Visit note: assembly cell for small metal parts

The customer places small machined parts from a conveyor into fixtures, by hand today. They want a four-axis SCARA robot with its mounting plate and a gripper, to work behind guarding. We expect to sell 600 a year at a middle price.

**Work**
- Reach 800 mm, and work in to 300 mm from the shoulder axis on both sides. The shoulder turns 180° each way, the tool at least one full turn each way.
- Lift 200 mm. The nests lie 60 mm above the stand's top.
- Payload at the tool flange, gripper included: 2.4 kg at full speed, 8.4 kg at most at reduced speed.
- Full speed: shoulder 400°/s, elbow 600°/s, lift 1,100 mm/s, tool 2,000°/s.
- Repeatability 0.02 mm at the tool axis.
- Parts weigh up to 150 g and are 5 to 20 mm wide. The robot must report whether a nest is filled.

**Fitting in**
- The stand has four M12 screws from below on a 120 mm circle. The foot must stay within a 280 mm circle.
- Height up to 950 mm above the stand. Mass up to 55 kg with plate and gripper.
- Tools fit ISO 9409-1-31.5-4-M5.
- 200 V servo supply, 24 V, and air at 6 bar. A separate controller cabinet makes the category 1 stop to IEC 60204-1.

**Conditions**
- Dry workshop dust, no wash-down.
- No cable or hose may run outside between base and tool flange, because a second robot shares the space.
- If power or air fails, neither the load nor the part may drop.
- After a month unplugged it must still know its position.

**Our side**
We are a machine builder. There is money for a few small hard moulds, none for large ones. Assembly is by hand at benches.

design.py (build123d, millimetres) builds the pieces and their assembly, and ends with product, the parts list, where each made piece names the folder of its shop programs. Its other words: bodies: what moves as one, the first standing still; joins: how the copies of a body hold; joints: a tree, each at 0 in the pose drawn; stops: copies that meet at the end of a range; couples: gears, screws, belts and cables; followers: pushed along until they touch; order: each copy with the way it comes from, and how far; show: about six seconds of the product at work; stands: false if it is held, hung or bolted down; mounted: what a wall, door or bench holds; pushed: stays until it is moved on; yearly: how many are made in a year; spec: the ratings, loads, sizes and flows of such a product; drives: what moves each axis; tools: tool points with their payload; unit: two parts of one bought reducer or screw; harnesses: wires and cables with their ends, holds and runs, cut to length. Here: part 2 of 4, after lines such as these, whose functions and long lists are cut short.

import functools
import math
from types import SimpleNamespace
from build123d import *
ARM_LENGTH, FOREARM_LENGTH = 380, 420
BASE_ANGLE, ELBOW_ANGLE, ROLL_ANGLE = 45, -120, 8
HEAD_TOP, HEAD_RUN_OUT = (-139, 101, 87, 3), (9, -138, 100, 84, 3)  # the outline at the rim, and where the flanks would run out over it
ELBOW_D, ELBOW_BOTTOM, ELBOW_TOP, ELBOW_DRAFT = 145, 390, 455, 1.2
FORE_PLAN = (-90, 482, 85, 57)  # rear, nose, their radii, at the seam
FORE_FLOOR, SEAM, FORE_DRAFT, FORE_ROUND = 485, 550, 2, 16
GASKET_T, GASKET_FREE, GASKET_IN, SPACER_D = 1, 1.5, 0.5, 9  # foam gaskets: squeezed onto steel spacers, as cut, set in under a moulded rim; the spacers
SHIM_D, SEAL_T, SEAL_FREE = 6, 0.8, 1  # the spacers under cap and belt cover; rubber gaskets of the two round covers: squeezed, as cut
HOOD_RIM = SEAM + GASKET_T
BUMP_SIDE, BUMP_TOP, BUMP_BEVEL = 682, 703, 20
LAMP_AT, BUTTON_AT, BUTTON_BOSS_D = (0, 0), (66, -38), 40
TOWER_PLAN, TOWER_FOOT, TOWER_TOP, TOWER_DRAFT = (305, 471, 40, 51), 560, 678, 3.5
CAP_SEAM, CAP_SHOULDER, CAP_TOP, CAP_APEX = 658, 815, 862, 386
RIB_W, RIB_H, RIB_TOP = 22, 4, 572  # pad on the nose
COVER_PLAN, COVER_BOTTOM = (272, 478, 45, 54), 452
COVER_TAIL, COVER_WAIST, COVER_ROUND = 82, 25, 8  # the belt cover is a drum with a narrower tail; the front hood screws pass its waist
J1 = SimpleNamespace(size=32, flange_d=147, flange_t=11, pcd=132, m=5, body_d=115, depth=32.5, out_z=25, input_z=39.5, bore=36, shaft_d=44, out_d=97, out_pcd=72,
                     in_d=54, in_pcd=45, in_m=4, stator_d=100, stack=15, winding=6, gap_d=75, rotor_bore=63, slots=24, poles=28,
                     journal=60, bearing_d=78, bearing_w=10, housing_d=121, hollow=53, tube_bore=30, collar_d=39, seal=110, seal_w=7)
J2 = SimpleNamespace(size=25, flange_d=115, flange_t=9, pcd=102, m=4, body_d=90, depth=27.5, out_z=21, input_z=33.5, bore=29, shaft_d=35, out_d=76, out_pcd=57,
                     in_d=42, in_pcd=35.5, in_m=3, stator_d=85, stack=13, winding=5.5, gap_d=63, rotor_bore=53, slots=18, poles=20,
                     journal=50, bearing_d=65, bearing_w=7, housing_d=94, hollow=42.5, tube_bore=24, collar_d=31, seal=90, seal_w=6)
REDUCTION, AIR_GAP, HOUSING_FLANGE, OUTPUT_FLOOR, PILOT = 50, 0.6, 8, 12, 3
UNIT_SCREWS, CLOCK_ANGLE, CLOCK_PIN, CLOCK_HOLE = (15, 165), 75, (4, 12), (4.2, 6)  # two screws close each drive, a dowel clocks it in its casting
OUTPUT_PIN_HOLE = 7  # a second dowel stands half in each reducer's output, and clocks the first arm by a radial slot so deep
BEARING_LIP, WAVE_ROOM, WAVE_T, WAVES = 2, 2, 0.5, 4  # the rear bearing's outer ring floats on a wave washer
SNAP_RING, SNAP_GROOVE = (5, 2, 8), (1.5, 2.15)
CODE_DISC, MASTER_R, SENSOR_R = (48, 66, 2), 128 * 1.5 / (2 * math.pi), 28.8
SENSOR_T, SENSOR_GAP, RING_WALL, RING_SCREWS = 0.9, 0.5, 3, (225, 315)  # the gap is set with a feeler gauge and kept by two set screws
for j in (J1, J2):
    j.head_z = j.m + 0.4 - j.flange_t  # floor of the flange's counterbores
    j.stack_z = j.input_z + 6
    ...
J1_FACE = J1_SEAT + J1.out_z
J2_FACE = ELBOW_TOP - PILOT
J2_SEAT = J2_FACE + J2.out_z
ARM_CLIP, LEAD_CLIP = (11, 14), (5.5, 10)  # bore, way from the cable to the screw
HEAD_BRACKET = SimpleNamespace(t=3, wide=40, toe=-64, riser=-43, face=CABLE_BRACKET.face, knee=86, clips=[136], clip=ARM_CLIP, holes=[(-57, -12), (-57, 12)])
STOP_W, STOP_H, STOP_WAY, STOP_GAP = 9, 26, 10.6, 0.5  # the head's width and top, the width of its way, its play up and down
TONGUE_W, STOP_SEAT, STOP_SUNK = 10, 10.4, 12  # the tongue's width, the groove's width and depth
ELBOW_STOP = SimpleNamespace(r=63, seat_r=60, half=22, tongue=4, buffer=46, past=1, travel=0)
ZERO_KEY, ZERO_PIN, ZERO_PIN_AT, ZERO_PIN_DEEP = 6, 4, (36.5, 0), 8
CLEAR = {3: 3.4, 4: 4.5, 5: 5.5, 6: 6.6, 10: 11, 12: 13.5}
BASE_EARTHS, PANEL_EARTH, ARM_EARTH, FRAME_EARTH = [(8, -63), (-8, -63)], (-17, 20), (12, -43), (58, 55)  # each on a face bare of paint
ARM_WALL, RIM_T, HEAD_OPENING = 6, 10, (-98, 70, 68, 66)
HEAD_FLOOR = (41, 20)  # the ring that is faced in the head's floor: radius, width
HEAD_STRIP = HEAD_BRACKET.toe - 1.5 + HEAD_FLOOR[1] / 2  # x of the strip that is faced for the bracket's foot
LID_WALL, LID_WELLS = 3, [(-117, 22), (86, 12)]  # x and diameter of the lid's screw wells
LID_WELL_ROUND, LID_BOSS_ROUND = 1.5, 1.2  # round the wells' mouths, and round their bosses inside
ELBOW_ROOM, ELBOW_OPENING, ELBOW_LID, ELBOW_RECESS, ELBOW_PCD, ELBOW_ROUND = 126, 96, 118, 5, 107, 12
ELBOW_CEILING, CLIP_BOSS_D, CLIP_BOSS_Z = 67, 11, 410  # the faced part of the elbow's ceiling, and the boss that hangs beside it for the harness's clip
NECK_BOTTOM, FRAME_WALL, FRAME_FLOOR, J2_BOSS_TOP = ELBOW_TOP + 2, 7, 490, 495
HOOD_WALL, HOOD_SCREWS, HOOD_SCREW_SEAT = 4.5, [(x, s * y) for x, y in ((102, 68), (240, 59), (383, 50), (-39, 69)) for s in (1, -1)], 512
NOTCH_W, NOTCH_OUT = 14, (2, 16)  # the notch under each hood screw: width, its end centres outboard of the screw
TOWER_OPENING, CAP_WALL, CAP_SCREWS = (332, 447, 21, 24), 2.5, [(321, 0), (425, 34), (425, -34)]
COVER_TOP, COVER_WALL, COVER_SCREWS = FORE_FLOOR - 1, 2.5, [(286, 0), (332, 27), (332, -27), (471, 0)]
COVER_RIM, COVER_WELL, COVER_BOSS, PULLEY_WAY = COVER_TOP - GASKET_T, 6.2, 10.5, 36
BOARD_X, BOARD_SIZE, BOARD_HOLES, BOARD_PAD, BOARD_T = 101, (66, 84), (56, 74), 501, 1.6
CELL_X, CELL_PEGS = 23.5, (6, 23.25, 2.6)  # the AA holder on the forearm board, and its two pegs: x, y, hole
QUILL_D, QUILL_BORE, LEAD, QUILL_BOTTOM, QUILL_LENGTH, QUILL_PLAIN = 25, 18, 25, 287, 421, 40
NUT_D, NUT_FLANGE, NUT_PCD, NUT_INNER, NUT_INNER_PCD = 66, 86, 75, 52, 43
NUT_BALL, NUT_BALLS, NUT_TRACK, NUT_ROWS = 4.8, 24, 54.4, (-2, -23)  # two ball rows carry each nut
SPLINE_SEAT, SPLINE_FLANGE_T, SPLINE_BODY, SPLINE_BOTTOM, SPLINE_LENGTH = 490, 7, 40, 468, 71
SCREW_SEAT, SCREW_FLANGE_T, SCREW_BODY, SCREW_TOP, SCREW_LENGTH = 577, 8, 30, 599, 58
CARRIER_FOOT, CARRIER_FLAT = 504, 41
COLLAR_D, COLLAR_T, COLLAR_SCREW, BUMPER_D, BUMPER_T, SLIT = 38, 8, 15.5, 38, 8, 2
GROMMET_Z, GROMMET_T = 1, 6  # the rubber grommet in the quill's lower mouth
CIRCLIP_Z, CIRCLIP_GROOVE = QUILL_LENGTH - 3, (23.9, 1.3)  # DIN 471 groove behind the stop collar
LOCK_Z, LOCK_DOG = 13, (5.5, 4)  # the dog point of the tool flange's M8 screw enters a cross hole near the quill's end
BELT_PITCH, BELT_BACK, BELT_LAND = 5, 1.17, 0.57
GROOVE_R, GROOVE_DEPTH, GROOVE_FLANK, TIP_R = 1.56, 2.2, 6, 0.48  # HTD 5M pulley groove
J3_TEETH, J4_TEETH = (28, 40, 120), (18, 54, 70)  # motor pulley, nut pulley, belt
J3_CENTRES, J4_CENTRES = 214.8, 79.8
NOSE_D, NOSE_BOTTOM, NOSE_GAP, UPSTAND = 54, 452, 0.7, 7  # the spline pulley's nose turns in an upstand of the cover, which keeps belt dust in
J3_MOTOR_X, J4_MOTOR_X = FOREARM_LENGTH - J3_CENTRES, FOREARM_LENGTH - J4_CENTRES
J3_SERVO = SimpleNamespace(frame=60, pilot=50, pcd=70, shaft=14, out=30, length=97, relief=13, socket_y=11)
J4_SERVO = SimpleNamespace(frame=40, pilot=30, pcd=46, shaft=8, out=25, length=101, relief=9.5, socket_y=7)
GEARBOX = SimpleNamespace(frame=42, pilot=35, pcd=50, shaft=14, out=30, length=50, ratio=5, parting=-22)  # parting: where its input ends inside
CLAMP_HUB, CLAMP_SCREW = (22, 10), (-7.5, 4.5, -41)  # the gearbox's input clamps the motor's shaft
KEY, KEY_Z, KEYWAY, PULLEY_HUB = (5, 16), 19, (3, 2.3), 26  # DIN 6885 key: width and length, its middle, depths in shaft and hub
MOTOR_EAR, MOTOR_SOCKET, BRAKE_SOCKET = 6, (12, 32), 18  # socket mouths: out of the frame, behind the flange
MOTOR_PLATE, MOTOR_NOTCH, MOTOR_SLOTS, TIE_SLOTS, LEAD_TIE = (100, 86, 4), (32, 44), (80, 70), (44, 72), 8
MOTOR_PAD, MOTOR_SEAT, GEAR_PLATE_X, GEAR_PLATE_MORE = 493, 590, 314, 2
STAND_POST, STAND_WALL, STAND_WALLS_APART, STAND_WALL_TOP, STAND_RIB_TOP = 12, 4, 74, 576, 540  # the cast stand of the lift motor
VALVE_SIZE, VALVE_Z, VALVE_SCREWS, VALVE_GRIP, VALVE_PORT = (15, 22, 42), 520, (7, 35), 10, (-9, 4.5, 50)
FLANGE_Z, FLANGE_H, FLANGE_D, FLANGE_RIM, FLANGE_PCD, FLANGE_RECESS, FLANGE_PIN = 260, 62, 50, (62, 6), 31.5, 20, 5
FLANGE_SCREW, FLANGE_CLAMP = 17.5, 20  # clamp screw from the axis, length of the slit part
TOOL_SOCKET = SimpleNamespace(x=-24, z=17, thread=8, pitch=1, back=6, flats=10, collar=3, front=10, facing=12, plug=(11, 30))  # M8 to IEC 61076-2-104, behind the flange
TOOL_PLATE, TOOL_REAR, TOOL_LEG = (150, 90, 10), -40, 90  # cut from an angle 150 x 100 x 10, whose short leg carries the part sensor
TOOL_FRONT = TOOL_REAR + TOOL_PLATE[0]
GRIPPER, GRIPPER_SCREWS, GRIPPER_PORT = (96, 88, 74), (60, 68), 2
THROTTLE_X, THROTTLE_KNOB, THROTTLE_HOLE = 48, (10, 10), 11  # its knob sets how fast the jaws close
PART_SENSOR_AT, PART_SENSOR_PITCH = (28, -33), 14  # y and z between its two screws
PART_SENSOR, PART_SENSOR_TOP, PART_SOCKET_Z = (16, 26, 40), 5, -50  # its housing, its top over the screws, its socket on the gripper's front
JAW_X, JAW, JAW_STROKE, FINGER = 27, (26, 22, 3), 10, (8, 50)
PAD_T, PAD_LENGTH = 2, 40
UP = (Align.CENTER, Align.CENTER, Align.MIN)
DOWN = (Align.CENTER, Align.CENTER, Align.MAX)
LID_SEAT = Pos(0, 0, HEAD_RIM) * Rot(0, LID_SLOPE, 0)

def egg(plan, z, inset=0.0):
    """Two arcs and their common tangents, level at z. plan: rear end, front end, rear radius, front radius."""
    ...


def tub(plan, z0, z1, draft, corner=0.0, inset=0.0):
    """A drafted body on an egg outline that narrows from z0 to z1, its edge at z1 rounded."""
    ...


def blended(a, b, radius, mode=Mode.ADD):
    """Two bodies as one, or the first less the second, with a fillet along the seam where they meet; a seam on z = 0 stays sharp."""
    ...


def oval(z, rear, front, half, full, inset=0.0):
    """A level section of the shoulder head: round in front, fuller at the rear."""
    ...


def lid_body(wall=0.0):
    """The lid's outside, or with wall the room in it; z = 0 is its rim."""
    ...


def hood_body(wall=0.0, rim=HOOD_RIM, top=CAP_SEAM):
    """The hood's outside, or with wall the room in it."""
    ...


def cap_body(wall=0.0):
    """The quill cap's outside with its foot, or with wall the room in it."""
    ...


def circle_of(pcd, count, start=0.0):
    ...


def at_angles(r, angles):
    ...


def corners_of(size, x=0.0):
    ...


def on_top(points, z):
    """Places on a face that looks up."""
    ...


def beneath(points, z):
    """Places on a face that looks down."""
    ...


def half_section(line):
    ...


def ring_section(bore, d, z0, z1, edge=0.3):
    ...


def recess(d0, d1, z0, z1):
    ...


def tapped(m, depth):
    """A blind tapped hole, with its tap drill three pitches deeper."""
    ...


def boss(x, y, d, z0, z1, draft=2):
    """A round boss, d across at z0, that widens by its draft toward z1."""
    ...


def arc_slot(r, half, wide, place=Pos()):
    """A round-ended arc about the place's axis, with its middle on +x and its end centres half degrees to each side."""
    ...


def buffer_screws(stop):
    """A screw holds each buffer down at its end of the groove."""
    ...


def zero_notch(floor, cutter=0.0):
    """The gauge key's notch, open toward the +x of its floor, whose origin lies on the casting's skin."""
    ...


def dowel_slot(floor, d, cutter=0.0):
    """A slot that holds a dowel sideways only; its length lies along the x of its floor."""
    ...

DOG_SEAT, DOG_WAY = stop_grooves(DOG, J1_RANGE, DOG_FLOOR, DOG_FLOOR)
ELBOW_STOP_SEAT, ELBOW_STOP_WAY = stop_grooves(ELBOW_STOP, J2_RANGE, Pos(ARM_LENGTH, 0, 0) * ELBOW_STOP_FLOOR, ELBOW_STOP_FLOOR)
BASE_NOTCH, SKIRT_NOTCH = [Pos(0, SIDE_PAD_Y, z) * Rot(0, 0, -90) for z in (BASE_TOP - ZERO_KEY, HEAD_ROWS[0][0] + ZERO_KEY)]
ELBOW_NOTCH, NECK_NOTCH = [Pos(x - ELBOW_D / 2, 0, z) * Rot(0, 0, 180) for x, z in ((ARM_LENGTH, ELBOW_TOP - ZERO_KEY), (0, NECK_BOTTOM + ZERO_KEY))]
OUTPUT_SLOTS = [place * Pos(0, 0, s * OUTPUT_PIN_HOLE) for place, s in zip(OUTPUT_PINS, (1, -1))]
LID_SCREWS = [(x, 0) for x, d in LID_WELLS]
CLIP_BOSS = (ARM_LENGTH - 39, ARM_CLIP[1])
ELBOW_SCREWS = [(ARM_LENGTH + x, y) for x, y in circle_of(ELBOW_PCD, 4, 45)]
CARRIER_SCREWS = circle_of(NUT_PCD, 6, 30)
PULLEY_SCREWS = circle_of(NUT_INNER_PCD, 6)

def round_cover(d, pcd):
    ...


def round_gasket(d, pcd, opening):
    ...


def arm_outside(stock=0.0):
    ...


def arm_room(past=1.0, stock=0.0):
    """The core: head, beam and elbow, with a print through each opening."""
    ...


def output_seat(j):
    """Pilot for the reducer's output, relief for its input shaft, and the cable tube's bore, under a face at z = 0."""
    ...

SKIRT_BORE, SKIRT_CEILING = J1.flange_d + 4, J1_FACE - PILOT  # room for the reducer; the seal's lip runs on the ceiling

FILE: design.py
def make_first_arm():
    floor, ceiling = J1_FACE + OUTPUT_FLOOR, J2_FACE - OUTPUT_FLOOR
    with BuildPart() as arm:
        add(arm_outside())
        add(arm_room(), mode=Mode.SUBTRACT)
        with Locations(beneath([(0, 0)], SKIRT_CEILING)):
            Cylinder(SKIRT_BORE / 2, 40, align=UP, mode=Mode.SUBTRACT)
            add(output_seat(J1), mode=Mode.SUBTRACT)
        extrude(arc_slot(*DOG_WAY), STOP_H, (0, 0, -1), mode=Mode.SUBTRACT)  # it leaves the lug that takes the dog along
        with BuildSketch(Plane.XY.offset(floor)):
            Circle(HEAD_FLOOR[0] + HEAD_FLOOR[1] / 2)
            Circle(HEAD_FLOOR[0] - HEAD_FLOOR[1] / 2, mode=Mode.SUBTRACT)
            with Locations((HEAD_STRIP, 0)):
                SlotCenterToCenter(HEAD_BRACKET.wide, HEAD_FLOOR[1], rotation=90)
        extrude(amount=3, mode=Mode.SUBTRACT)
        for places, d in ((circle_of(J1.out_pcd, 12), CLEAR[J1.m]), ([ARM_EARTH], 4)):
            with Locations(on_top(places, floor)):
                Cylinder(d / 2, OUTPUT_FLOOR, align=DOWN, mode=Mode.SUBTRACT)
        with Locations(on_top(HEAD_BRACKET.holes, floor)):
            add(tapped(4, 8.5), mode=Mode.SUBTRACT)
        with Locations([LID_SEAT * p for p in on_top(LID_SCREWS, 0)]):
            Cylinder(2.5, RIM_T + 1, align=DOWN, mode=Mode.SUBTRACT)
        with Locations((ARM_LENGTH, 0, ELBOW_TOP)):
            add(output_seat(J2), mode=Mode.SUBTRACT)
            with Locations(circle_of(J2.out_pcd, 12)):
                Cylinder(CLEAR[J2.m] / 2, 20, align=DOWN, mode=Mode.SUBTRACT)
        extrude(arc_slot(*ELBOW_STOP_SEAT), STOP_SUNK, (0, 0, 1), mode=Mode.SUBTRACT)
        with Locations([ELBOW_STOP_SEAT[3] * p for p in on_top(buffer_screws(ELBOW_STOP), 0)]):
            add(tapped(3, 7), mode=Mode.SUBTRACT)
        for slot, s in zip(OUTPUT_SLOTS, (-1, 1)):
            extrude(dowel_slot(slot, CLOCK_PIN[0]), OUTPUT_PIN_HOLE, (0, 0, s), mode=Mode.SUBTRACT)
        extrude(zero_notch(SKIRT_NOTCH), ZERO_KEY, (0, 0, -1), mode=Mode.SUBTRACT)
        extrude(zero_notch(ELBOW_NOTCH), ZERO_KEY, (0, 0, 1), mode=Mode.SUBTRACT)
        with Locations((ARM_LENGTH, 0, ELBOW_BOTTOM)):
            Cylinder(ELBOW_LID / 2, ELBOW_RECESS, align=UP, mode=Mode.SUBTRACT)
            Cylinder(ELBOW_CEILING / 2, ceiling - ELBOW_BOTTOM, align=UP, mode=Mode.SUBTRACT)
        with Locations(on_top(ELBOW_SCREWS, ELBOW_BOTTOM)):
            Cylinder(2, 15, align=UP, mode=Mode.SUBTRACT)
        with Locations(beneath([CLIP_BOSS], CLIP_BOSS_Z)):
            add(tapped(4, 10), mode=Mode.SUBTRACT)
    return arm.part


def lid_outside():
    lid = lid_body()
    for x, d in LID_WELLS:
        well = boss(x, 0, d, LID_WALL, 40)
        lid = blended(lid, well.fillet(1, well.edges().group_by(Axis.Z)[0]), LID_WELL_ROUND, Mode.SUBTRACT).cut(boss(x, 0, CLEAR[5], 0, 5, 1)).solid()
    return lid


def lid_room():
    room = lid_body(LID_WALL)
    for x, d in LID_WELLS:
        room = blended(room, boss(x, 0, d + 2 * LID_WALL - 1, 0, 35), LID_BOSS_ROUND, Mode.SUBTRACT)
    return room


def make_shoulder_lid():
    with BuildPart() as lid:
        add(lid_outside())
        add(lid_room(), mode=Mode.SUBTRACT)
    return lid.part


def make_lid_gasket():
    with BuildPart() as gasket:
        extrude(Face(oval(0, *HEAD_TOP, GASKET_IN), [egg(HEAD_OPENING, 0, -3)]), GASKET_FREE, (0, 0, 1))
        with Locations(LID_SCREWS):
            Hole(SPACER_D / 2 + 0.1)
    return gasket.part


def make_elbow_cover():
    return round_cover(ELBOW_LID, ELBOW_PCD)


def make_elbow_gasket():
    return round_gasket(ELBOW_LID, ELBOW_PCD, ELBOW_OPENING)


# ---------------------------------------------------------------- forearm

def nose_rib(z0, z1):
    return tub((FORE_PLAN[1] - 30, FORE_PLAN[1] + RIB_H, RIB_W / 2 + 1, RIB_W / 2), z0, z1, FORE_DRAFT, 3)


def frame_outside(stock=0.0):
    with BuildPart() as frame:
        add(tub(FORE_PLAN, SEAM, FORE_FLOOR, FORE_DRAFT, FORE_ROUND))
        add(boss(0, 0, ELBOW_D, NECK_BOTTOM - stock, FORE_FLOOR + 10, ELBOW_DRAFT))
        add(tub(COVER_PLAN, COVER_TOP + 20, COVER_TOP - stock, 1.5, inset=-0.5))  # land of the belt cover
        add(nose_rib(SEAM, FORE_FLOOR + 2))
    return frame.part


def frame_room(stock=0.0):
    """The open top of the frame, less its bosses and ribs."""
    with BuildPart() as room:
        add(tub(FORE_PLAN, SEAM + 5, FRAME_FLOOR, FORE_DRAFT, FORE_ROUND - 6, FRAME_WALL))
        add([boss(0, 0, ELBOW_D - 13, J2_BOSS_TOP, FORE_FLOOR), boss(FOREARM_LENGTH + 8, 0, NUT_FLANGE + 24, CARRIER_FOOT + 2, FORE_FLOOR)], mode=Mode.SUBTRACT)
        for places, d, top in ((corners_of(MOTOR_SLOTS, GEAR_PLATE_X), 16, MOTOR_PAD), (corners_of(BOARD_HOLES, BOARD_X) + [FRAME_EARTH], 10, BOARD_PAD)):
            add([boss(x, y, d, top + stock, FORE_FLOOR) for x, y in places], mode=Mode.SUBTRACT)
        for x, y in HOOD_SCREWS:
            add([boss(x, y + math.copysign(2, y), 17, SEAM + 6, FORE_FLOOR, 1.5), boss(x, y + math.copysign(4, y), 27, HOOD_SCREW_SEAT + 6, FORE_FLOOR)], mode=Mode.SUBTRACT)
        for x, y in corners_of(MOTOR_SLOTS, J3_MOTOR_X):  # ribs from the motor posts to the flanks
            with BuildSketch(Plane.XY.offset(STAND_RIB_TOP)):
                with Locations((x, y * 1.6)):
                    Rectangle(STAND_WALL, abs(y) * 1.2)
            extrude(amount=FORE_FLOOR - STAND_RIB_TOP, taper=-1.1, mode=Mode.SUBTRACT)
    return room.part


def motor_stand(stock=0.0):
    """Four posts carry the lift motor's plate; a wall on each side takes the belt's pull."""
    foot = FRAME_FLOOR - 1
    with BuildPart() as stand:
        with BuildSketch(Plane((J3_MOTOR_X, 0, STAND_WALL_TOP))):
            with GridLocations(0, STAND_WALLS_APART, 1, 2):
                Rectangle(MOTOR_SLOTS[0], STAND_WALL)
        extrude(amount=foot - STAND_WALL_TOP, taper=-1.1)
        add([boss(x, y, STAND_POST, MOTOR_SEAT + stock, foot, 1.1) for x, y in corners_of(MOTOR_SLOTS, J3_MOTOR_X)])
    return stand.part


def make_forearm_frame():
    with BuildPart() as frame:
        add(frame_outside())
        add(frame_room(), mode=Mode.SUBTRACT)
        add(motor_stand())
        for x, wide, seat, bore in ((0, J2.flange_d + 2, J2_SEAT + HOUSING_FLANGE, J2.housing_d), (FOREARM_LENGTH, NUT_FLANGE + 2, SPLINE_SEAT, NUT_D)):
            with Locations((x, 0, seat)):
                add(Solid.revolve(half_section([(0, -30), (wide, -30), (wide, 0), (bore + 1, 0), (bore, 0.5), (bore, 20), (0, 20)]), 360, Axis.Z), mode=Mode.SUBTRACT)
        with Locations(on_top(circle_of(J2.pcd, 12), J2_BOSS_TOP)):
            Cylinder(J2.m / 2, 20, align=DOWN, mode=Mode.SUBTRACT)
        with Locations(on_top(at_angles(J2.pcd / 2, [CLOCK_ANGLE]), J2_SEAT + HOUSING_FLANGE)):
            Cylinder(CLOCK_HOLE[0] / 2, CLOCK_HOLE[1], align=UP, mode=Mode.SUBTRACT)
        extrude(arc_slot(*ELBOW_STOP_WAY), STOP_H, (0, 0, -1), mode=Mode.SUBTRACT)  # it leaves the lug that meets the elbow's stop
        extrude(zero_notch(NECK_NOTCH), ZERO_KEY, (0, 0, -1), mode=Mode.SUBTRACT)
        with Locations(Pos(FOREARM_LENGTH, 0, SPLINE_SEAT) * Pos(ZERO_PIN_AT)):
            Cylinder(ZERO_PIN / 2, ZERO_PIN_DEEP, align=UP, mode=Mode.SUBTRACT)
        with Locations((FOREARM_LENGTH, 0, CARRIER_FOOT)):
            Cylinder(NUT_FLANGE / 2 + 1, 4, align=UP, mode=Mode.SUBTRACT)
            with Locations(CARRIER_SCREWS):
                Cylinder(CLEAR[5] / 2, 20, align=DOWN, mode=Mode.SUBTRACT)
        with Locations((J4_MOTOR_X, 0, MOTOR_PAD)):
            Cylinder(PULLEY_WAY / 2, 12, align=DOWN, mode=Mode.SUBTRACT)
        with Locations(on_top(corners_of(MOTOR_SLOTS, GEAR_PLATE_X), MOTOR_PAD)):
            Cylinder(2.5, 12, align=DOWN, mode=Mode.SUBTRACT)
        with Locations(on_top(COVER_SCREWS[:3], COVER_TOP)):
            Cylinder(1.5, 10, align=UP, mode=Mode.SUBTRACT)
        with Locations(beneath(COVER_SCREWS[3:], COVER_TOP)):
            add(tapped(3, 8), mode=Mode.SUBTRACT)
        with Locations(on_top(corners_of(MOTOR_SLOTS, J3_MOTOR_X), MOTOR_SEAT)):
            add(tapped(5, 10), mode=Mode.SUBTRACT)
        with Locations(on_top(corners_of(BOARD_HOLES, BOARD_X), BOARD_PAD)):
            add(tapped(3, 7), mode=Mode.SUBTRACT)
        with Locations((*FRAME_EARTH, BOARD_PAD)):
            add(tapped(4, 8), mode=Mode.SUBTRACT)
        with Locations(on_top(HOOD_SCREWS, SEAM)):
            Hole(CLEAR[5] / 2)
        with BuildSketch(Plane.XY.offset(HOOD_SCREW_SEAT)):  # notches for the hood's screw heads
            with Locations([(x, y + math.copysign(sum(NOTCH_OUT) / 2, y)) for x, y in HOOD_SCREWS]):
                SlotCenterToCenter(NOTCH_OUT[1] - NOTCH_OUT[0], NOTCH_W, rotation=90)
        extrude(amount=-30, mode=Mode.SUBTRACT)
    return frame.part


def hood_room():
    with BuildPart() as room:
        add(hood_body(HOOD_WALL, HOOD_RIM - 6, CAP_SEAM - 5))
        add([boss(x, y + math.copysign(1, y), 15, HOOD_RIM - 7, BUMP_TOP, 1.2) for x, y in HOOD_SCREWS], mode=Mode.SUBTRACT)
    return room.part


def make_hood():
    with BuildPart() as hood:
        add(hood_body())
        add(nose_rib(HOOD_RIM, RIB_TOP))
        add(hood_room(), mode=Mode.SUBTRACT)
        with Locations(beneath(HOOD_SCREWS, HOOD_RIM)):
            add(tapped(5, 13), mode=Mode.SUBTRACT)
        extrude(Face(egg(TOWER_OPENING, CAP_SEAM)), 7, (0, 0, -1), mode=Mode.SUBTRACT)
        with Locations(on_top(CAP_SCREWS, CAP_SEAM)):
            Cylinder(CLEAR[3] / 2, 7, align=DOWN, mode=Mode.SUBTRACT)
        with Locations(on_top([LAMP_AT, BUTTON_AT], BUMP_TOP)):  # M16 x 1 for lamp and button
            Cylinder(8, 6, align=DOWN, mode=Mode.SUBTRACT)
    return hood.part


def make_hood_gasket():
    with BuildPart() as gasket:
        extrude(Face(egg(FORE_PLAN, 0, 0.3), [egg(FORE_PLAN, 0, FRAME_WALL)]), GASKET_FREE, (0, 0, 1))
        with Locations(HOOD_SCREWS):
            Cylinder(7, GASKET_FREE, align=UP)
            Hole(SPACER_D / 2 + 0.1)
    return gasket.part


def cap_room():
    bosses = [boss(x, y, 6, CAP_SEAM, TOWER_TOP, 0.7).cut(boss(x, y, 2.1, CAP_SEAM + 16, CAP_SEAM, 0.5)) for x, y in CAP_SCREWS]
    return cap_body(CAP_WALL).cut(*bosses)


def make_quill_cap():
    with BuildPart() as cap:
        add(cap_body())
        add(cap_room(), mode=Mode.SUBTRACT)
    return cap.part


def make_cap_gasket():
    inset = (CAP_SEAM - TOWER_FOOT) * math.tan(math.radians(TOWER_DRAFT)) + GASKET_IN
    with BuildPart() as gasket:
        extrude(Face(egg(TOWER_PLAN, 0, inset), [egg(TOWER_OPENING, 0, -2)]), GASKET_FREE, (0, 0, 1))
        with Locations(CAP_SCREWS):
            Hole(SHIM_D / 2 + 0.1)
    return gasket.part


def cover_outline(z, inset):
    rear, centre, drum = COVER_PLAN[0], COVER_PLAN[1] - COVER_PLAN[3], COVER_PLAN[3]
    with BuildSketch(Plane((centre, 0, z))) as rim:
        Circle(drum - inset)
        SlotCenterPoint(((rear + COVER_TAIL / 2 - centre) / 2, 0), (0, 0), COVER_TAIL - 2 * inset)
        fillet(rim.vertices().filter_by_position(Axis.X, -drum, 0), COVER_WAIST + inset)
    return rim.sketch


def cover_body(wall=0.0):
    """The belt cover's outside, or with wall the room in it."""
    with BuildPart() as body:
        extrude(cover_outline(COVER_RIM, wall), COVER_BOTTOM + wall - COVER_RIM, taper=2)
        fillet(body.edges().group_by(Axis.Z)[0], COVER_ROUND - wall)
    return body.part


def cover_room():
    room = cover_body(COVER_WALL)
    upstand = boss(FOREARM_LENGTH, 0, NOSE_D + 2 * (NOSE_GAP + COVER_WALL), COVER_BOTTOM + UPSTAND, COVER_BOTTOM, 1)
    nose = boss(COVER_SCREWS[3][0] + 1.5, 0, COVER_BOSS + 1.5, COVER_RIM, COVER_BOTTOM, 1)  # this boss leans on the wall, clear of the belt
    return room.cut(upstand, nose, *[boss(x, y, COVER_BOSS, COVER_RIM, COVER_BOTTOM, 1) for x, y in COVER_SCREWS[:3]])


def cover_outside():
    with BuildPart() as cover:
        add(cover_body())
        for x, y in COVER_SCREWS:
            add(boss(x, y, COVER_WELL, COVER_RIM - COVER_WALL, COVER_BOTTOM - 1, 1), mode=Mode.SUBTRACT)
            add(boss(x, y, CLEAR[3], COVER_RIM, COVER_RIM - 3, 1), mode=Mode.SUBTRACT)
        add(boss(FOREARM_LENGTH, 0, NOSE_D + 2 * NOSE_GAP, COVER_BOTTOM + UPSTAND, COVER_BOTTOM, 1), mode=Mode.SUBTRACT)
    return cover.part


def make_belt_cover():
    with BuildPart() as cover:
        add(cover_outside())
        add(cover_room(), mode=Mode.SUBTRACT)
    return cover.part


def make_belt_cover_gasket():
    with BuildPart() as gasket:
        extrude(cover_outline(0, GASKET_IN), GASKET_FREE)
        for places, d in (([(FOREARM_LENGTH, 0)], NUT_FLANGE + 3), ([(J4_MOTOR_X, 0)], PULLEY_WAY + 2), (COVER_SCREWS, SHIM_D + 0.2)):
            with Locations(places):
                Hole(d / 2)
    return gasket.part


def make_forearm_board():
    with BuildPart() as board:
        Box(*BOARD_SIZE, BOARD_T, align=UP)
        with Locations(corners_of(BOARD_HOLES)):
            Hole(1.6)
        with Locations([(CELL_X + s * CELL_PEGS[0], s * CELL_PEGS[1]) for s in (1, -1)]):
            Hole(CELL_PEGS[2] / 2)
    return board.part


# ---------------------------------------------------------------- quill drives

CARRIER_H = SCREW_SEAT - CARRIER_FOOT
CARRIER_OUTLINE = [(NUT_FLANGE, 0, 0.5), (NUT_FLANGE, CARRIER_H, 0.5)], [(NUT_D, CARRIER_H, 0.5), (NUT_D, 0, 0.5)]
FLAT_HOLES = [(-CARRIER_FLAT, 0, VALVE_Z - CARRIER_FOOT + z) for z in VALVE_SCREWS]


def make_nut_carrier():
    with BuildPart() as carrier:
        revolve(half_section(sum(CARRIER_OUTLINE, [])))
        with Locations(on_top(CARRIER_SCREWS, CARRIER_H) + beneath(CARRIER_SCREWS, 0)):
            add(tapped(5, 14), mode=Mode.SUBTRACT)
        with Locations((-CARRIER_FLAT - 5, 0)):  # flat for the valve
            Box(10, 40, CARRIER_H, align=UP, mode=Mode.SUBTRACT)
        with Locations([Pos(hole) * Rot(0, -90, 0) for hole in FLAT_HOLES]):
            Cylinder(1.5, 10, align=DOWN, mode=Mode.SUBTRACT)
    return carrier.part


def tip_d(teeth):
    return round(teeth * BELT_PITCH / math.pi - 2 * BELT_LAND, 2)


def belt_lean(teeth, centres):
    """Angle at which the belt's runs open from the motor's pulley toward the nut's."""
    return math.asin((teeth[1] - teeth[0]) * BELT_PITCH / (2 * math.pi * centres))


def toothed(teeth, z):
    """A pulley's section: grooves with a round root and flared flanks, between rounded tips."""
    tip, s, c = tip_d(teeth) / 2, math.sin(math.radians(GROOVE_FLANK)), math.cos(math.radians(GROOVE_FLANK))
    with BuildSketch() as groove:
        with BuildLine():
            root = ThreePointArc((-GROOVE_R * s, GROOVE_R * c), (-GROOVE_R, 0), (-GROOVE_R * s, -GROOVE_R * c))
            Polyline(root @ 1, (1, -(GROOVE_R + s) / c), (1, (GROOVE_R + s) / c), root @ 0)
        make_face()
    with BuildSketch(Plane.XY.offset(z)) as section:
        Circle(tip)
        with PolarLocations(tip - GROOVE_DEPTH + GROOVE_R, teeth):
            add(groove.sketch, mode=Mode.SUBTRACT)
        fillet([v for v in section.vertices() if math.hypot(v.X, v.Y) > tip - 0.01], TIP_R)
    return section.sketch


def mesh_angles(teeth, centres):
    """How far the motor's and the nut's pulley are turned to take the belt's teeth."""
    lean = belt_lean(teeth, centres)
    return [Rot(0, 0, (90 + math.degrees(lean) + share * 360 / n) % (360 / n)) for n, share in zip(teeth, (0.5, centres * math.cos(lean) / BELT_PITCH - 0.5))]


J3_MESH, J4_MESH = mesh_angles(J3_TEETH, J3_CENTRES), mesh_angles(J4_TEETH, J4_CENTRES)
PULLEY_ZERO = at_angles(ZERO_PIN_AT[0], [J4_MESH[1].orientation.Z - ROLL_ANGLE])  # under the frame's pin hole when the roll is at zero
# z from the face of the nut's inner ring
J3_WEB, J4_WEB, J3_SKIRT, J4_SKIRT, J4_NOSE = 8, 8, 4, 9, SPLINE_BOTTOM - NOSE_BOTTOM
J3_PULLEY_OUTLINE = ([(tip_d(J3_TEETH[1]), -J3_SKIRT, 0.3), (tip_d(J3_TEETH[1]), J3_WEB, 0.3)],
                     [(QUILL_D + 1, J3_WEB, 0.3), (QUILL_D + 1, 0), (NUT_INNER + 0.03, 0), (NUT_INNER + 0.03, -J3_SKIRT, 0.5)])
J4_PULLEY_OUTLINE = ([(tip_d(J4_TEETH[1]), -J4_SKIRT, 0.3), (tip_d(J4_TEETH[1]), J4_WEB, 0.3), (NOSE_D, J4_WEB), (NOSE_D, J4_NOSE, 0.5)],
                     [(QUILL_D + 1, J4_NOSE, 0.3), (QUILL_D + 1, 0), (NUT_INNER + 0.03, 0), (NUT_INNER + 0.03, -J4_SKIRT, 0.5)])


def make_screw_nut_pulley():
    with BuildPart() as pulley:
        revolve(half_section(sum(J3_PULLEY_OUTLINE, [])))
        extrude(toothed(J3_TEETH[1], -J3_SKIRT), J3_SKIRT + J3_WEB, mode=Mode.INTERSECT)
        with Locations(on_top(PULLEY_SCREWS, J3_WEB)):
            CounterBoreHole(CLEAR[4] / 2, 4, 4.4)
    return pulley.part


def make_spline_nut_pulley():
    with BuildPart() as pulley:
        revolve(half_section(sum(J4_PULLEY_OUTLINE, [])))
        extrude(toothed(J4_TEETH[1], -J4_SKIRT), J4_SKIRT + J4_NOSE, mode=Mode.INTERSECT)
        with Locations(on_top(PULLEY_SCREWS, J4_NOSE)):
            CounterBoreHole(CLEAR[4] / 2, 4, J4_NOSE - J4_WEB)
        with Locations(PULLEY_ZERO):
            Hole(ZERO_PIN / 2)
    return pulley.part

def make_motor_plate():
    with BuildPart() as plate:
        with BuildSketch():
            RectangleRounded(*MOTOR_PLATE[:2], 5)
            Circle(J3_SERVO.pilot / 2 + 0.15, mode=Mode.SUBTRACT)
            with GridLocations(MOTOR_PLATE[0], 0, 2, 1):  # clear of the plugs
                RectangleRounded(*MOTOR_NOTCH, 5, mode=Mode.SUBTRACT)
            with Locations(corners_of(TIE_SLOTS) + [(LEAD_TIE, TIE_SLOTS[1] / 2)]):  # for cable ties
                SlotCenterToCenter(4, 4, mode=Mode.SUBTRACT)
            with Locations(corners_of(MOTOR_SLOTS)):  # the belt is tensioned in these slots
                SlotCenterToCenter(4, CLEAR[5], mode=Mode.SUBTRACT)
        extrude(amount=MOTOR_PLATE[2])
        with Locations(circle_of(J3_SERVO.pcd, 4, 45)):
            Hole(2)
    return plate.part


def make_gearbox_plate():
    """The gearbox's axis is the origin."""
    middle = GEAR_PLATE_X - J4_MOTOR_X
    with BuildPart() as plate:
        with BuildSketch():
            with Locations((middle + GEAR_PLATE_MORE / 2, 0)):
                RectangleRounded(MOTOR_PLATE[0] + GEAR_PLATE_MORE, MOTOR_PLATE[1], 5)
            Circle(GEARBOX.pilot / 2 + 0.15, mode=Mode.SUBTRACT)
            with Locations((J4_CENTRES - CARRIER_FLAT, 0)):  # it is lowered past the valve
                RectangleRounded(2 * VALVE_SIZE[0] + 4, VALVE_SIZE[1] + 4, 3, mode=Mode.SUBTRACT)
            with Locations(corners_of(MOTOR_SLOTS, middle)):  # the belt is tensioned in these slots
                SlotCenterToCenter(4, CLEAR[5], mode=Mode.SUBTRACT)
        extrude(amount=MOTOR_PLATE[2])
        with Locations(beneath(circle_of(GEARBOX.pcd, 4, 45), 0)):
            CounterSinkHole(CLEAR[4] / 2, 4.5, counter_sink_angle=90)
    return plate.part


def clamp_hole(m, seat):
    """Across a slit in the XZ plane: counterbore and clearance on the +y side, thread on the other."""
    return Rot(-90, 0, 0) * Solid.revolve(half_section([(0, 30), (1.5 * m + 1.5, 30), (1.5 * m + 1.5, seat), (CLEAR[m], seat), (CLEAR[m], 0), (m, 0), (m, -30), (0, -30)]), 360, Axis.Z)


COLLAR_SEAT, FLANGE_SEAT = 6.5, 13
COLLAR_OUTLINE = [(COLLAR_D, 0, 0.5), (COLLAR_D, COLLAR_T, 0.5)], [(QUILL_D, COLLAR_T), (QUILL_D, 0, 0.5)]
FLANGE_OUTLINE = ([(FLANGE_RIM[0], 0, 0.5), (*FLANGE_RIM, 0.5), (FLANGE_D, FLANGE_RIM[1]), (FLANGE_D, FLANGE_H, 1.5)],
                  [(QUILL_D, FLANGE_H, 0.5), (QUILL_D, QUILL_BOTTOM - FLANGE_Z), (QUILL_BORE, QUILL_BOTTOM - FLANGE_Z), (QUILL_BORE, 6), (FLANGE_RECESS, 6), (FLANGE_RECESS, 0, 0.5)])


def make_stop_collar():
    with BuildPart() as collar:
        revolve(half_section(sum(COLLAR_OUTLINE, [])))
        with Locations((-COLLAR_D / 2, 0)):
            Box(COLLAR_D, SLIT, COLLAR_T, align=UP, mode=Mode.SUBTRACT)
        with Locations((-COLLAR_SCREW, 0, COLLAR_T / 2)):
            add(clamp_hole(3, COLLAR_SEAT), mode=Mode.SUBTRACT)
    return collar.part


def make_bumper():
    with BuildPart() as bumper:
        Cylinder(BUMPER_D / 2, BUMPER_T, align=UP)
        Hole(QUILL_D / 2 + 0.25)
    return bumper.part


# z = 0 is the quill's top; the hoses slide in the flared bore
QUILL_BUSH_OUTLINE = [(QUILL_BORE + 0.08, -12, 0.5), (QUILL_BORE + 0.08, 0), (QUILL_D - 2, 0), (QUILL_D - 2, 2, 0.5)], [(QUILL_BORE - 4, 2, 2), (QUILL_BORE - 4, -12, 1)]


def make_quill_bush():
    with BuildPart() as bush:
        revolve(half_section(sum(QUILL_BUSH_OUTLINE, [])))
    return bush.part


def make_quill_grommet():
    """It closes the quill's lower mouth and grips hoses and wires, so that their twist stays off fittings and pins."""
    with BuildPart() as grommet:
        Cylinder(QUILL_BORE / 2 + 0.2, GROMMET_T, align=UP)
        Hole(LEAD_CLIP[0] / 2)
    return grommet.part


FLANGE_LOCK = Pos(0, 0, QUILL_BOTTOM + LOCK_Z - FLANGE_Z) * Rot(0, 90, 0)
FLANGE_SOCKET = Pos(TOOL_SOCKET.x, 0, TOOL_SOCKET.z) * Rot(0, -90, 0)


def make_tool_flange():
    with BuildPart() as flange:
        revolve(half_section(sum(FLANGE_OUTLINE, [])))
        with Locations((-FLANGE_D / 2, 0, FLANGE_H - FLANGE_CLAMP)):  # a slit down to a cross slit frees the clamping jaws
            Box(FLANGE_D, SLIT, FLANGE_CLAMP, align=UP, mode=Mode.SUBTRACT)
            Box(FLANGE_D, FLANGE_D + 2, SLIT, align=DOWN, mode=Mode.SUBTRACT)
        with Locations((-FLANGE_SCREW, 0, FLANGE_H - FLANGE_CLAMP / 2)):
            add(clamp_hole(5, FLANGE_SEAT), mode=Mode.SUBTRACT)
        with Locations(FLANGE_LOCK):
            Cylinder(4, FLANGE_D, align=UP, mode=Mode.SUBTRACT)
        with Locations(FLANGE_SOCKET):
            Cylinder(TOOL_SOCKET.facing / 2, 2, align=UP, mode=Mode.SUBTRACT)
            Cylinder(TOOL_SOCKET.thread / 2, -TOOL_SOCKET.x, align=DOWN, mode=Mode.SUBTRACT)
        with Locations(beneath(circle_of(FLANGE_PCD, 4, 45), 0)):
            add(tapped(5, 10), mode=Mode.SUBTRACT)
        with Locations((FLANGE_PCD / 2, 0)):
            Cylinder(FLANGE_PIN / 2, 7, align=UP, mode=Mode.SUBTRACT)
    return flange.part


# ---------------------------------------------------------------- gripper

BUSH_OUTLINE = [(FLANGE_RECESS + 0.03, 0, 0.4), (FLANGE_RECESS + 0.03, TOOL_PLATE[2] - 0.8), (FLANGE_RECESS - 0.04, TOOL_PLATE[2]), (FLANGE_RECESS - 0.04, 15, 0.4)], [(16, 15, 0.4), (16, 0, 0.4)]
HEAD_SINK, COUNTERSINK = 5.4, 11.2
PART_SENSOR_SEAT = Pos(TOOL_FRONT - TOOL_PLATE[2], *PART_SENSOR_AT)
PART_SENSOR_HOLES = [Pos(0, s * PART_SENSOR_PITCH / 2) * Rot(0, 90, 0) for s in (-1, 1)]
PART_SOCKET = Pos(TOOL_REAR + GRIPPER[0], 0, PART_SOCKET_Z) * Rot(0, 90, 0)


def make_centring_bush():
    with BuildPart() as bush:
        revolve(half_section(sum(BUSH_OUTLINE, [])))
    return bush.part


def make_gripper_plate():
    long, wide, t = TOOL_PLATE
    with BuildPart() as plate:
        with BuildSketch(Plane.XZ):
            Polygon((TOOL_REAR, 0), (TOOL_FRONT - t, 0), (TOOL_FRONT - t, t - TOOL_LEG), (TOOL_FRONT, t - TOOL_LEG), (TOOL_FRONT, t), (TOOL_REAR, t), align=None)
        extrude(amount=wide / 2, both=True)
        with BuildSketch(Plane.YZ.offset(TOOL_FRONT)):  # beside the sensor the leg is cut away, to save weight
            with Locations((-25, -50)):
                RectangleRounded(70, 80, 5)
        extrude(amount=-t, mode=Mode.SUBTRACT)
        for x, d in ((0, FLANGE_RECESS), (FLANGE_PCD / 2, FLANGE_PIN), (THROTTLE_X, THROTTLE_HOLE)):
            with Locations((x, 0)):
                Hole(d / 2)
        with Locations(beneath(circle_of(FLANGE_PCD, 4, 45), 0)):
            CounterBoreHole(CLEAR[5] / 2, 4.5, HEAD_SINK)
        with Locations(on_top(corners_of(GRIPPER_SCREWS), t)):
            CounterSinkHole(CLEAR[5] / 2, COUNTERSINK / 2, counter_sink_angle=90)
        with Locations([PART_SENSOR_SEAT * hole for hole in PART_SENSOR_HOLES]):
            Cylinder(CLEAR[4] / 2, t, align=UP, mode=Mode.SUBTRACT)
    return plate.part


FINGER_SCREWS = [(5, -5), (5, 5)]


def make_finger():
    with BuildPart() as finger:
        with BuildSketch(Plane.XZ) as side:
            x, (t, long) = JAW[0] / 2, FINGER
            Polygon((x, 0), (-x, 0), (-x, -long), (t - x, -long), (t - x, -t), (x, -t), align=None)
            fillet(side.vertices().sort_by_distance((t - x, -t))[0], 5.5)
        extrude(amount=JAW[1] / 2, both=True)
        with Locations(FINGER_SCREWS):
            Hole(CLEAR[4] / 2)
    return finger.part


def make_finger_pad():
    with BuildPart() as pad:
        with BuildSketch():
            RectangleRounded(PAD_LENGTH, JAW[1], 2)
        extrude(amount=PAD_T)
    return pad.part


# ---------------------------------------------------------------- bought units

def reducer_housing(j):
    # Circular spline, flexspline and crossed roller bearing are closed in this case
    with BuildPart() as case:
        top = PILOT + 1 - j.out_z
        revolve(half_section([(j.shaft_d + 0.9, j.depth), (j.body_d, j.depth, 0.8), (j.body_d, 0), (j.flange_d, 0), (j.flange_d, -j.flange_t), (j.body_d, -j.flange_t),
                              (j.body_d, top, 0.8), (j.out_d + 0.9, top), (j.out_d + 0.9, -2), (j.shaft_d + 0.9, -2)]))
        with Locations(beneath(circle_of(j.pcd, 12) + at_angles(j.pcd / 2, UNIT_SCREWS), -j.flange_t)):
            CounterBoreHole(CLEAR[j.m] / 2, 0.75 * j.m + 1, j.flange_t + j.head_z)
    return case.part


def reducer_output(j):
    with BuildPart() as disc:
        revolve(ring_section(j.shaft_d + 0.9, j.out_d, -j.out_z, -2.3, 0.5))
        with Locations(on_top(circle_of(j.out_pcd, 12), -j.out_z)):
            Cylinder(j.m / 2, 10, align=UP, mode=Mode.SUBTRACT)
        with Locations(on_top(at_angles(j.out_pcd / 2, [CLOCK_ANGLE]), -j.out_z)):
            Cylinder(CLOCK_PIN[0] / 2 - 0.01, CLOCK_PIN[1] / 2, align=UP, mode=Mode.SUBTRACT)
    return disc.part


def wave_generator(j):
    with BuildPart() as shaft:
        revolve(half_section([(j.bore, -j.out_z - 1, 0.5), (j.shaft_d, -j.out_z - 1, 0.5), (j.shaft_d, j.depth + 0.4), (j.in_d, j.depth + 0.4), (j.in_d, j.input_z, 0.3), (j.bore, j.input_z)]))
        with Locations(on_top(circle_of(j.in_pcd, 6), j.input_z)):
            Cylinder(j.in_m / 2, 2 * j.in_m - 2, align=DOWN, mode=Mode.SUBTRACT)
    return shaft.part


def stator(j):
    with BuildPart() as ring:
        revolve(ring_section(j.gap_d + 2.6, j.stator_d - 5, j.stack_z - j.winding, j.stack_z + j.stack + j.winding, 1.5))
        with PolarLocations(j.lead_r, j.slots, 270 + 180 / j.slots):  # between the coils
            Box(24, 1.2, 200, mode=Mode.SUBTRACT)
        revolve(ring_section(j.gap_d, j.stator_d, j.stack_z, j.stack_z + j.stack))
    return ring.part


def rotor(j):
    with BuildPart() as ring:
        revolve(ring_section(j.rotor_bore, j.gap_d - 2 * AIR_GAP, j.stack_z - 2, j.stack_z + j.stack + 2))
        with PolarLocations(j.gap_d / 2, j.poles):  # between the magnets
            Box(7, 0.5, 200, mode=Mode.SUBTRACT)
    return ring.part


def bearing_ring(j, outer):
    # Balls, cage and seals are merged into the inner ring, as a ridge that runs in the outer ring's raceway
    split, low, high = (j.journal + j.bearing_d) / 2 + (0.1 if outer else -0.1), j.bearing_z, j.bearing_z + j.bearing_w
    seat, middle = j.bearing_d if outer else j.journal, (low + high) / 2
    with BuildPart() as ring:
        revolve(half_section([(seat, low, 0.3), (split, low, 0.3), (split, middle - 2), (split + 4, middle - 1), (split + 4, middle + 1), (split, middle + 2), (split, high, 0.3), (seat, high, 0.3)]))
    return ring.part


def wave_washer(j):
    """Its waves stand between the housing's lip and the bearing's outer ring, drawn a little higher than they sit."""
    wave, floor = (WAVE_ROOM + 0.3 - WAVE_T) / 2, j.bearing_z - WAVE_ROOM
    rims = [Edge.make_spline([(x, y, floor + wave + wave * math.cos(WAVES * math.atan2(y, x))) for x, y in circle_of(d, 12 * WAVES)], periodic=True) for d in (j.bearing_d - 7, j.bearing_d - 0.5)]
    with BuildPart() as washer:
        extrude(Face.make_surface_from_curves(*rims), WAVE_T, (0, 0, 1))
    return washer.part


def snap_ring(j):
    wall, t, gap = SNAP_RING
    with BuildPart() as ring:
        with BuildSketch(Plane.XY.offset(j.groove_z)):
            Circle(j.groove_d / 2 + wall)
            Circle(j.groove_d / 2, mode=Mode.SUBTRACT)
            Rectangle(gap, j.journal, align=(Align.CENTER, Align.MAX), mode=Mode.SUBTRACT)
        extrude(amount=t)
    return ring.part


def ring_screws(j):
    return [Rot(0, 0, a) * Pos(j.journal / 2 + RING_WALL, 0, j.hub_z + 3) * Rot(0, 90, 0) for a in RING_SCREWS]


def encoder_ring(j):
    (bore, d, t), hub = CODE_DISC, j.journal + 2 * RING_WALL
    with BuildPart() as ring:
        revolve(half_section([(j.journal, j.hub_z, 0.3), (hub, j.hub_z), (hub, j.ring_top - t), (j.journal, j.ring_top - t)]))
        revolve(recess(bore, d, j.ring_top - t, j.ring_top))
        with Locations(ring_screws(j)):
            Cylinder(1.5, RING_WALL + 1, align=DOWN, mode=Mode.SUBTRACT)
    return ring.part


def lip_seal(j):
    """A V-ring, type A, on the reducer's body with its back on the flange; its lip presses on the first arm."""
    bore, wide, tall = j.body_d - 0.4, j.seal_w, j.out_z - PILOT - j.flange_t
    # It is sold a tenth under its seat's size, and is drawn stretched onto it
    with BuildPart() as seal:
        revolve(half_section([(bore, 0), (bore + 2 * wide, 0), (bore + 2 * wide, tall / 2), (bore + wide * 0.8, tall / 2), (bore + 2 * wide, tall), (bore + 2 * wide, tall + 0.9),
                              (bore + 2 * wide - 1.6, tall + 0.9), (bore, tall * 0.6)]))
    return seal.part


def make_quill():
    """Ball screw spline shaft: one helical groove crossed by three straight ones, all running out at the top."""
    # The grooves' gothic arches are drawn plain, and the balls that circulate in the nuts are left out
    with BuildPart() as quill:
        revolve(half_section([(QUILL_BORE, 0, 0.6), (QUILL_D, 0, 0.6), (QUILL_D, QUILL_LENGTH, 0.3), (QUILL_BORE, QUILL_LENGTH, 1.2)]))
        revolve(recess(QUILL_D, CIRCLIP_GROOVE[0], CIRCLIP_Z, CIRCLIP_Z + CIRCLIP_GROOVE[1]), mode=Mode.SUBTRACT)
        track = Edge.make_helix(LEAD, LEAD, QUILL_D / 2, (0, 0, 0))
        turn = Solid.sweep(half_section([(QUILL_D + 1, -2), (QUILL_D + 1, 2), (QUILL_D - 2.4, 0.6), (QUILL_D - 2.4, -0.6)]), track, is_frenet=True)
        for k in range(math.ceil((QUILL_LENGTH - QUILL_PLAIN) / LEAD)):
            with Locations(Pos(0, 0, QUILL_PLAIN + 3 + k * LEAD) * Rot(0, 0, 30)):
                add(turn, mode=Mode.SUBTRACT)
        with Locations(on_top(circle_of(QUILL_D + 1, 3, 30), QUILL_PLAIN)):
            Cylinder(2, QUILL_LENGTH, align=UP, mode=Mode.SUBTRACT)
        with Locations(Pos(0, 0, LOCK_Z) * Rot(0, 90, 0)):
            Cylinder(LOCK_DOG[0] / 2 + 0.05, QUILL_D, align=UP, mode=Mode.SUBTRACT)
    return quill.part


CIRCLIP_T, CIRCLIP_BACK, CIRCLIP_LUG, CIRCLIP_GAP = 1.2, 3, (4, 4.4), 4.2


def make_circlip():
    inner, across = CIRCLIP_GROOVE[0] / 2, (CIRCLIP_GAP + CIRCLIP_LUG[0]) / 2
    with BuildPart() as ring:
        with BuildSketch() as flat:
            with Locations((0, 0.2 * CIRCLIP_BACK)):
                Circle(inner + 0.8 * CIRCLIP_BACK)
            with Locations((-across, -0.6 * inner), (across, -0.6 * inner)):
                Rectangle(CIRCLIP_LUG[0], inner + CIRCLIP_LUG[1], align=(Align.CENTER, Align.MAX))
            Circle(inner + CIRCLIP_LUG[1], mode=Mode.INTERSECT)
            Circle(inner, mode=Mode.SUBTRACT)
            Rectangle(CIRCLIP_GAP, 2 * inner, align=(Align.CENTER, Align.MAX), mode=Mode.SUBTRACT)
            fillet(flat.vertices(), 0.15 * CIRCLIP_BACK)
            down = math.sqrt((inner + CIRCLIP_LUG[1] - 2) ** 2 - across ** 2)
            with Locations((-across, -down), (across, -down)):  # for the pliers
                Circle(1, mode=Mode.SUBTRACT)
        extrude(amount=CIRCLIP_T)
    return ring.part


def make_ball_row():
    with BuildPart() as row:
        revolve(ring_section(NUT_TRACK - 1.2, NUT_TRACK + 1.2, -3.2, 3.2, 0.2))
        with PolarLocations(NUT_TRACK / 2, NUT_BALLS, 180 / NUT_BALLS):
            Sphere(NUT_BALL / 2, rotation=(0, 90, 0))
    return row.part


def races(heights, play=0.0):
    return [Pos(0, 0, z) * Solid.make_torus(NUT_TRACK / 2, NUT_BALL / 2 + play) for z in heights]


def nut_outer(flange, body, holes=()):
    """A nut's bearing ring; z = 0 is the flange's seat, the body below it."""
    with BuildPart() as ring:
        revolve(half_section([(2 * NUT_TRACK - NUT_INNER, flange), (NUT_FLANGE, flange, 0.5), (NUT_FLANGE, 0), (NUT_D - 0.02, 0), (NUT_D - 0.02, -body, 0.5), (2 * NUT_TRACK - NUT_INNER, -body)]))
        add(races(NUT_ROWS), mode=Mode.SUBTRACT)
        with Locations(*CARRIER_SCREWS, *holes):
            Hole(CLEAR[5] / 2)
    return ring.part


def nut_inner(length, seat):
    with BuildPart() as nut:
        revolve(ring_section(QUILL_D + 0.1, NUT_INNER, -length, 0, 0.5))
        add(races([z - seat for z in NUT_ROWS], 0.04), mode=Mode.SUBTRACT)
        with Locations(PULLEY_SCREWS):
            Cylinder(2, 11, align=DOWN, mode=Mode.SUBTRACT)
    return nut.part


def servo_motor(m):
    """Flange face on z = 0, shaft up; power, encoder and brake sockets on the -x side."""
    (out, z), y = MOTOR_SOCKET, m.socket_y
    with BuildPart() as motor:
        with BuildSketch():
            RectangleRounded(m.frame, m.frame, m.frame / 15)
        extrude(amount=-m.length)
        with Locations(on_top(corners_of((m.frame, m.frame)), -MOTOR_EAR)):
            Cylinder(m.relief, m.length, align=DOWN, mode=Mode.SUBTRACT)
        with Locations(circle_of(m.pcd, 4, 45)):
            Hole(CLEAR[4] / 2)
        Cylinder(m.pilot / 2, 3, align=UP)
        with Locations([(7 - out - m.frame / 2, v, w) for v, w in ((y, -z), (-y, -z), (0, BRAKE_SOCKET - z))]):
            Box(14, 10, 12)
        Cylinder(m.shaft / 2 + 0.05, 60, mode=Mode.SUBTRACT)
    return motor.part


PULLEY_BORE = J3_SERVO.shaft
KEY_SEAT = Plane((KEYWAY[0] - PULLEY_BORE / 2, 0, KEY_Z), (0, 0, 1), (-1, 0, 0))


def unit_shaft(m, start=-29.8, keyed=True):
    with BuildPart() as shaft:
        revolve(half_section([(0, start), (m.shaft, start), (m.shaft, m.out, 0.5), (0, m.out)]))
        if keyed:
            with BuildSketch(KEY_SEAT):
                SlotOverall(KEY[1], KEY[0])
            extrude(amount=KEY[0], mode=Mode.SUBTRACT)
    return shaft.part


def make_gearbox_housing():
    """Output face on z = 0, shaft up; the motor sits on the other end."""
    # Sun, planets, ring gear and bearings are closed in this case
    g = GEARBOX
    with BuildPart() as case:
        with BuildSketch():
            RectangleRounded(g.frame, g.frame, 2)
        extrude(amount=-g.length)
        Cylinder(g.pilot / 2, 3, align=UP)
        Hole(g.shaft / 2 + 0.05)
        with Locations((0, 0, -g.length)):
            Cylinder(J4_SERVO.pilot / 2 + 0.02, 15, align=UP, mode=Mode.SUBTRACT)
        with Locations(on_top(circle_of(g.pcd, 4, 45), 0) + beneath(circle_of(J4_SERVO.pcd, 4, 45), -g.length)):
            Cylinder(2, 8, align=DOWN, mode=Mode.SUBTRACT)
        with Locations(Pos(CLAMP_SCREW) * Rot(-90, 0, 0)):  # way to the clamp screw
            Cylinder(3.5, g.frame, align=UP, mode=Mode.SUBTRACT)
    return case.part


def make_gearbox_input():
    (d, t), (x, seat, z), g = CLAMP_HUB, CLAMP_SCREW, GEARBOX
    with BuildPart() as hub:
        revolve(half_section([(J4_SERVO.shaft, z - t / 2, 0.5), (d, z - t / 2), (d, z + t / 2), (g.shaft, z + t / 2), (g.shaft, g.parting), (0, g.parting),
                              (0, g.parting - 2), (J4_SERVO.shaft, g.parting - 2)]))
        with Locations((-d / 2, 0, z)):
            Box(d, 1, t, mode=Mode.SUBTRACT)
        with Locations((x, 0, z)):
            add(clamp_hole(3, seat), mode=Mode.SUBTRACT)
    return hub.part


def make_motor_key():
    with BuildPart() as key:
        with BuildSketch():
            SlotOverall(KEY[1], KEY[0])
        extrude(amount=KEY[0])
        chamfer(key.edges().filter_by(Plane.XY), 0.3)
    return key.part


def set_screw_z(wide):
    return wide / 2 + 6.5


def motor_pulley(teeth, wide):
    """Flanged pulley; z = 0 is the middle of the belt, the hub above it."""
    with BuildPart() as pulley:
        extrude(toothed(teeth, 0), wide / 2 + 1, both=True)
        with Locations((0, 0, wide / 2 + 1.6), (0, 0, -wide / 2 - 1.6)):
            Cylinder(tip_d(teeth) / 2 + 3, 1.2)
        with Locations((0, 0, wide / 2 + 2)):
            Cylinder(PULLEY_HUB / 2, 8.5, align=UP)
        Hole(PULLEY_BORE / 2)
        with Locations((-PULLEY_BORE / 2, 0)):
            Box(2 * KEYWAY[1], KEY[0], 50, mode=Mode.SUBTRACT)
        with Locations(Pos(0, 0, set_screw_z(wide)) * Rot(0, 90, 0)):
            Cylinder(2, PULLEY_HUB, align=UP, mode=Mode.SUBTRACT)
    return pulley.part


def timing_belt(teeth, centres, wide):
    """The motor's pulley is at the origin, the nut's at x = centres."""
    (r0, r1), lean = [n * BELT_PITCH / (2 * math.pi) for n in teeth[:2]], belt_lean(teeth, centres)
    run, wrap = centres * math.cos(lean), r1 * (math.pi + 2 * lean)

    def point(s, h):
        if s < run:
            return -(r0 + h) * math.sin(lean) + s * math.cos(lean), (r0 + h) * math.cos(lean) + s * math.sin(lean)
        if s < run + wrap:
            a = math.pi / 2 + lean - (s - run) / r1
            return centres + (r1 + h) * math.cos(a), (r1 + h) * math.sin(a)
        if s < 2 * run + wrap:
            x, y = point(2 * run + wrap - s, h)
            return x, -y
        a = -math.pi / 2 - lean - (s - 2 * run - wrap) / r0
        return (r0 + h) * math.cos(a), (r0 + h) * math.sin(a)

    tooth = [(-1.6, 0), (-1.4, 1), (-0.6, 1.95), (0.6, 1.95), (1.4, 1), (1.6, 0)]
    with BuildPart() as belt:
        back = egg((-r0, centres + r1, r0, r1), 0, -BELT_BACK)
        inside = Wire.make_polygon([point((k + 0.5) * BELT_PITCH + u, -BELT_LAND - h) for k in range(teeth[2]) for u, h in tooth])
        extrude(Face(back, [inside]), wide / 2, both=True)
    return belt.part


VALVE_INLET, VALVE_EXHAUST, VALVE_SOCKET = (-7.5, -19, 27), (-7.5, -19, 15), (-7.5, 17, 26)


def make_valve():
    """Back on x = 0, two outlets on top, inlet and common exhaust on one side and the coil's socket on the other."""
    deep, wide, tall = VALVE_SIZE
    with BuildPart() as valve:
        with Locations((-deep / 2, 0)):
            Box(deep, wide, tall, align=UP)
        fillet(valve.edges().filter_by(Axis.X), 2)
        with Locations([(VALVE_PORT[0], s * VALVE_PORT[1], tall) for s in (1, -1)]):
            Cylinder(4, VALVE_PORT[2] - tall, align=UP)
        for x, y, z in (VALVE_INLET, VALVE_EXHAUST):
            with Locations(Pos(x, 0, z) * Rot(90, 0, 0)):
                Cylinder(4, -y, align=UP)
        with Locations((-deep / 2, wide / 2, VALVE_SOCKET[2])):
            Box(9, 2 * VALVE_SOCKET[1] - wide, 7)
        with Locations([Pos(-deep, 0, z) * Rot(0, -90, 0) for z in VALVE_SCREWS]):
            CounterBoreHole(CLEAR[3] / 2, 3, deep - VALVE_GRIP)
    return valve.part


SOCKET_BACK, PLUG_AXIS, PLUG_LENGTH = 12, 32, 30


def flange_socket(s):
    with BuildPart() as socket:
        with BuildSketch():
            RectangleRounded(s.flange, s.flange, 3)
        extrude(amount=2.5)
        revolve(half_section([(0, -SOCKET_BACK), (s.hole - 0.4, -SOCKET_BACK, 0.5), (s.hole - 0.4, 1), (s.thread - 2, 1), (s.thread - 2, 8), (s.thread, 8), (s.thread, 18, 0.5), (0, 18)]))
        with Locations(corners_of(s.screws)):
            Cylinder(1.6, 6, mode=Mode.SUBTRACT)
    return socket.part


def angled_plug(s):
    """The cable leaves toward -x."""
    with BuildPart() as plug:
        revolve(half_section([(s.thread, 8), (s.thread + 4, 8, 0.5), (s.thread + 4, 21, 0.5), (s.thread - 1, 21), (s.thread - 1, PLUG_AXIS + 10, 4), (0, PLUG_AXIS + 10), (0, 18), (s.thread, 18)]))
        with Locations(Pos(0, 0, PLUG_AXIS) * Rot(0, -90, 0)):
            Cylinder(9, PLUG_LENGTH, align=UP)
    return plug.part


def make_tool_socket():
    s = TOOL_SOCKET
    with BuildPart() as socket:
        with BuildSketch():
            RegularPolygon(s.flats / 2, 6, major_radius=False)
        extrude(amount=s.collar)
        revolve(half_section([(0, -s.back), (s.thread, -s.back, 0.5), (s.thread, s.front, 0.5), (0, s.front)]))
    return socket.part


def make_tool_plug():
    s, (d, long) = TOOL_SOCKET, TOOL_SOCKET.plug
    with BuildPart() as plug:
        revolve(half_section([(s.thread, s.collar + 1), (d, s.collar + 1, 0.5), (d, s.front + 3, 0.5), (d - 2, s.front + 3), (d - 2, long - 8), (5, long), (0, long), (0, s.front), (s.thread, s.front)]))
    return plug.part


def make_air_inlet():
    with BuildPart() as union:
        with BuildSketch():
            RegularPolygon(6.5, 6, major_radius=False)
        extrude(amount=5)
        revolve(half_section([(0, -12), (10, -12, 0.5), (10, 15, 0.5), (0, 15)]))
        Hole(1.25)
    return union.part


def make_lamp():
    with BuildPart() as lamp:
        revolve(half_section([(0, -12), (16, -12), (16, 0), (35, 0), (24, 24), (0, 24)]))
        fillet(lamp.edges().sort_by(Axis.Z)[-1], 6)
    return lamp.part


def make_brake_button():
    with BuildPart() as button:
        revolve(half_section([(0, -20), (16, -20), (16, 0), (20, 0), (20, 1.5, 0.8), (13.5, 1.5), (13.5, 0.8), (12.5, 0.8), (12.5, 1.5), (0, 1.5)]))
    return button.part
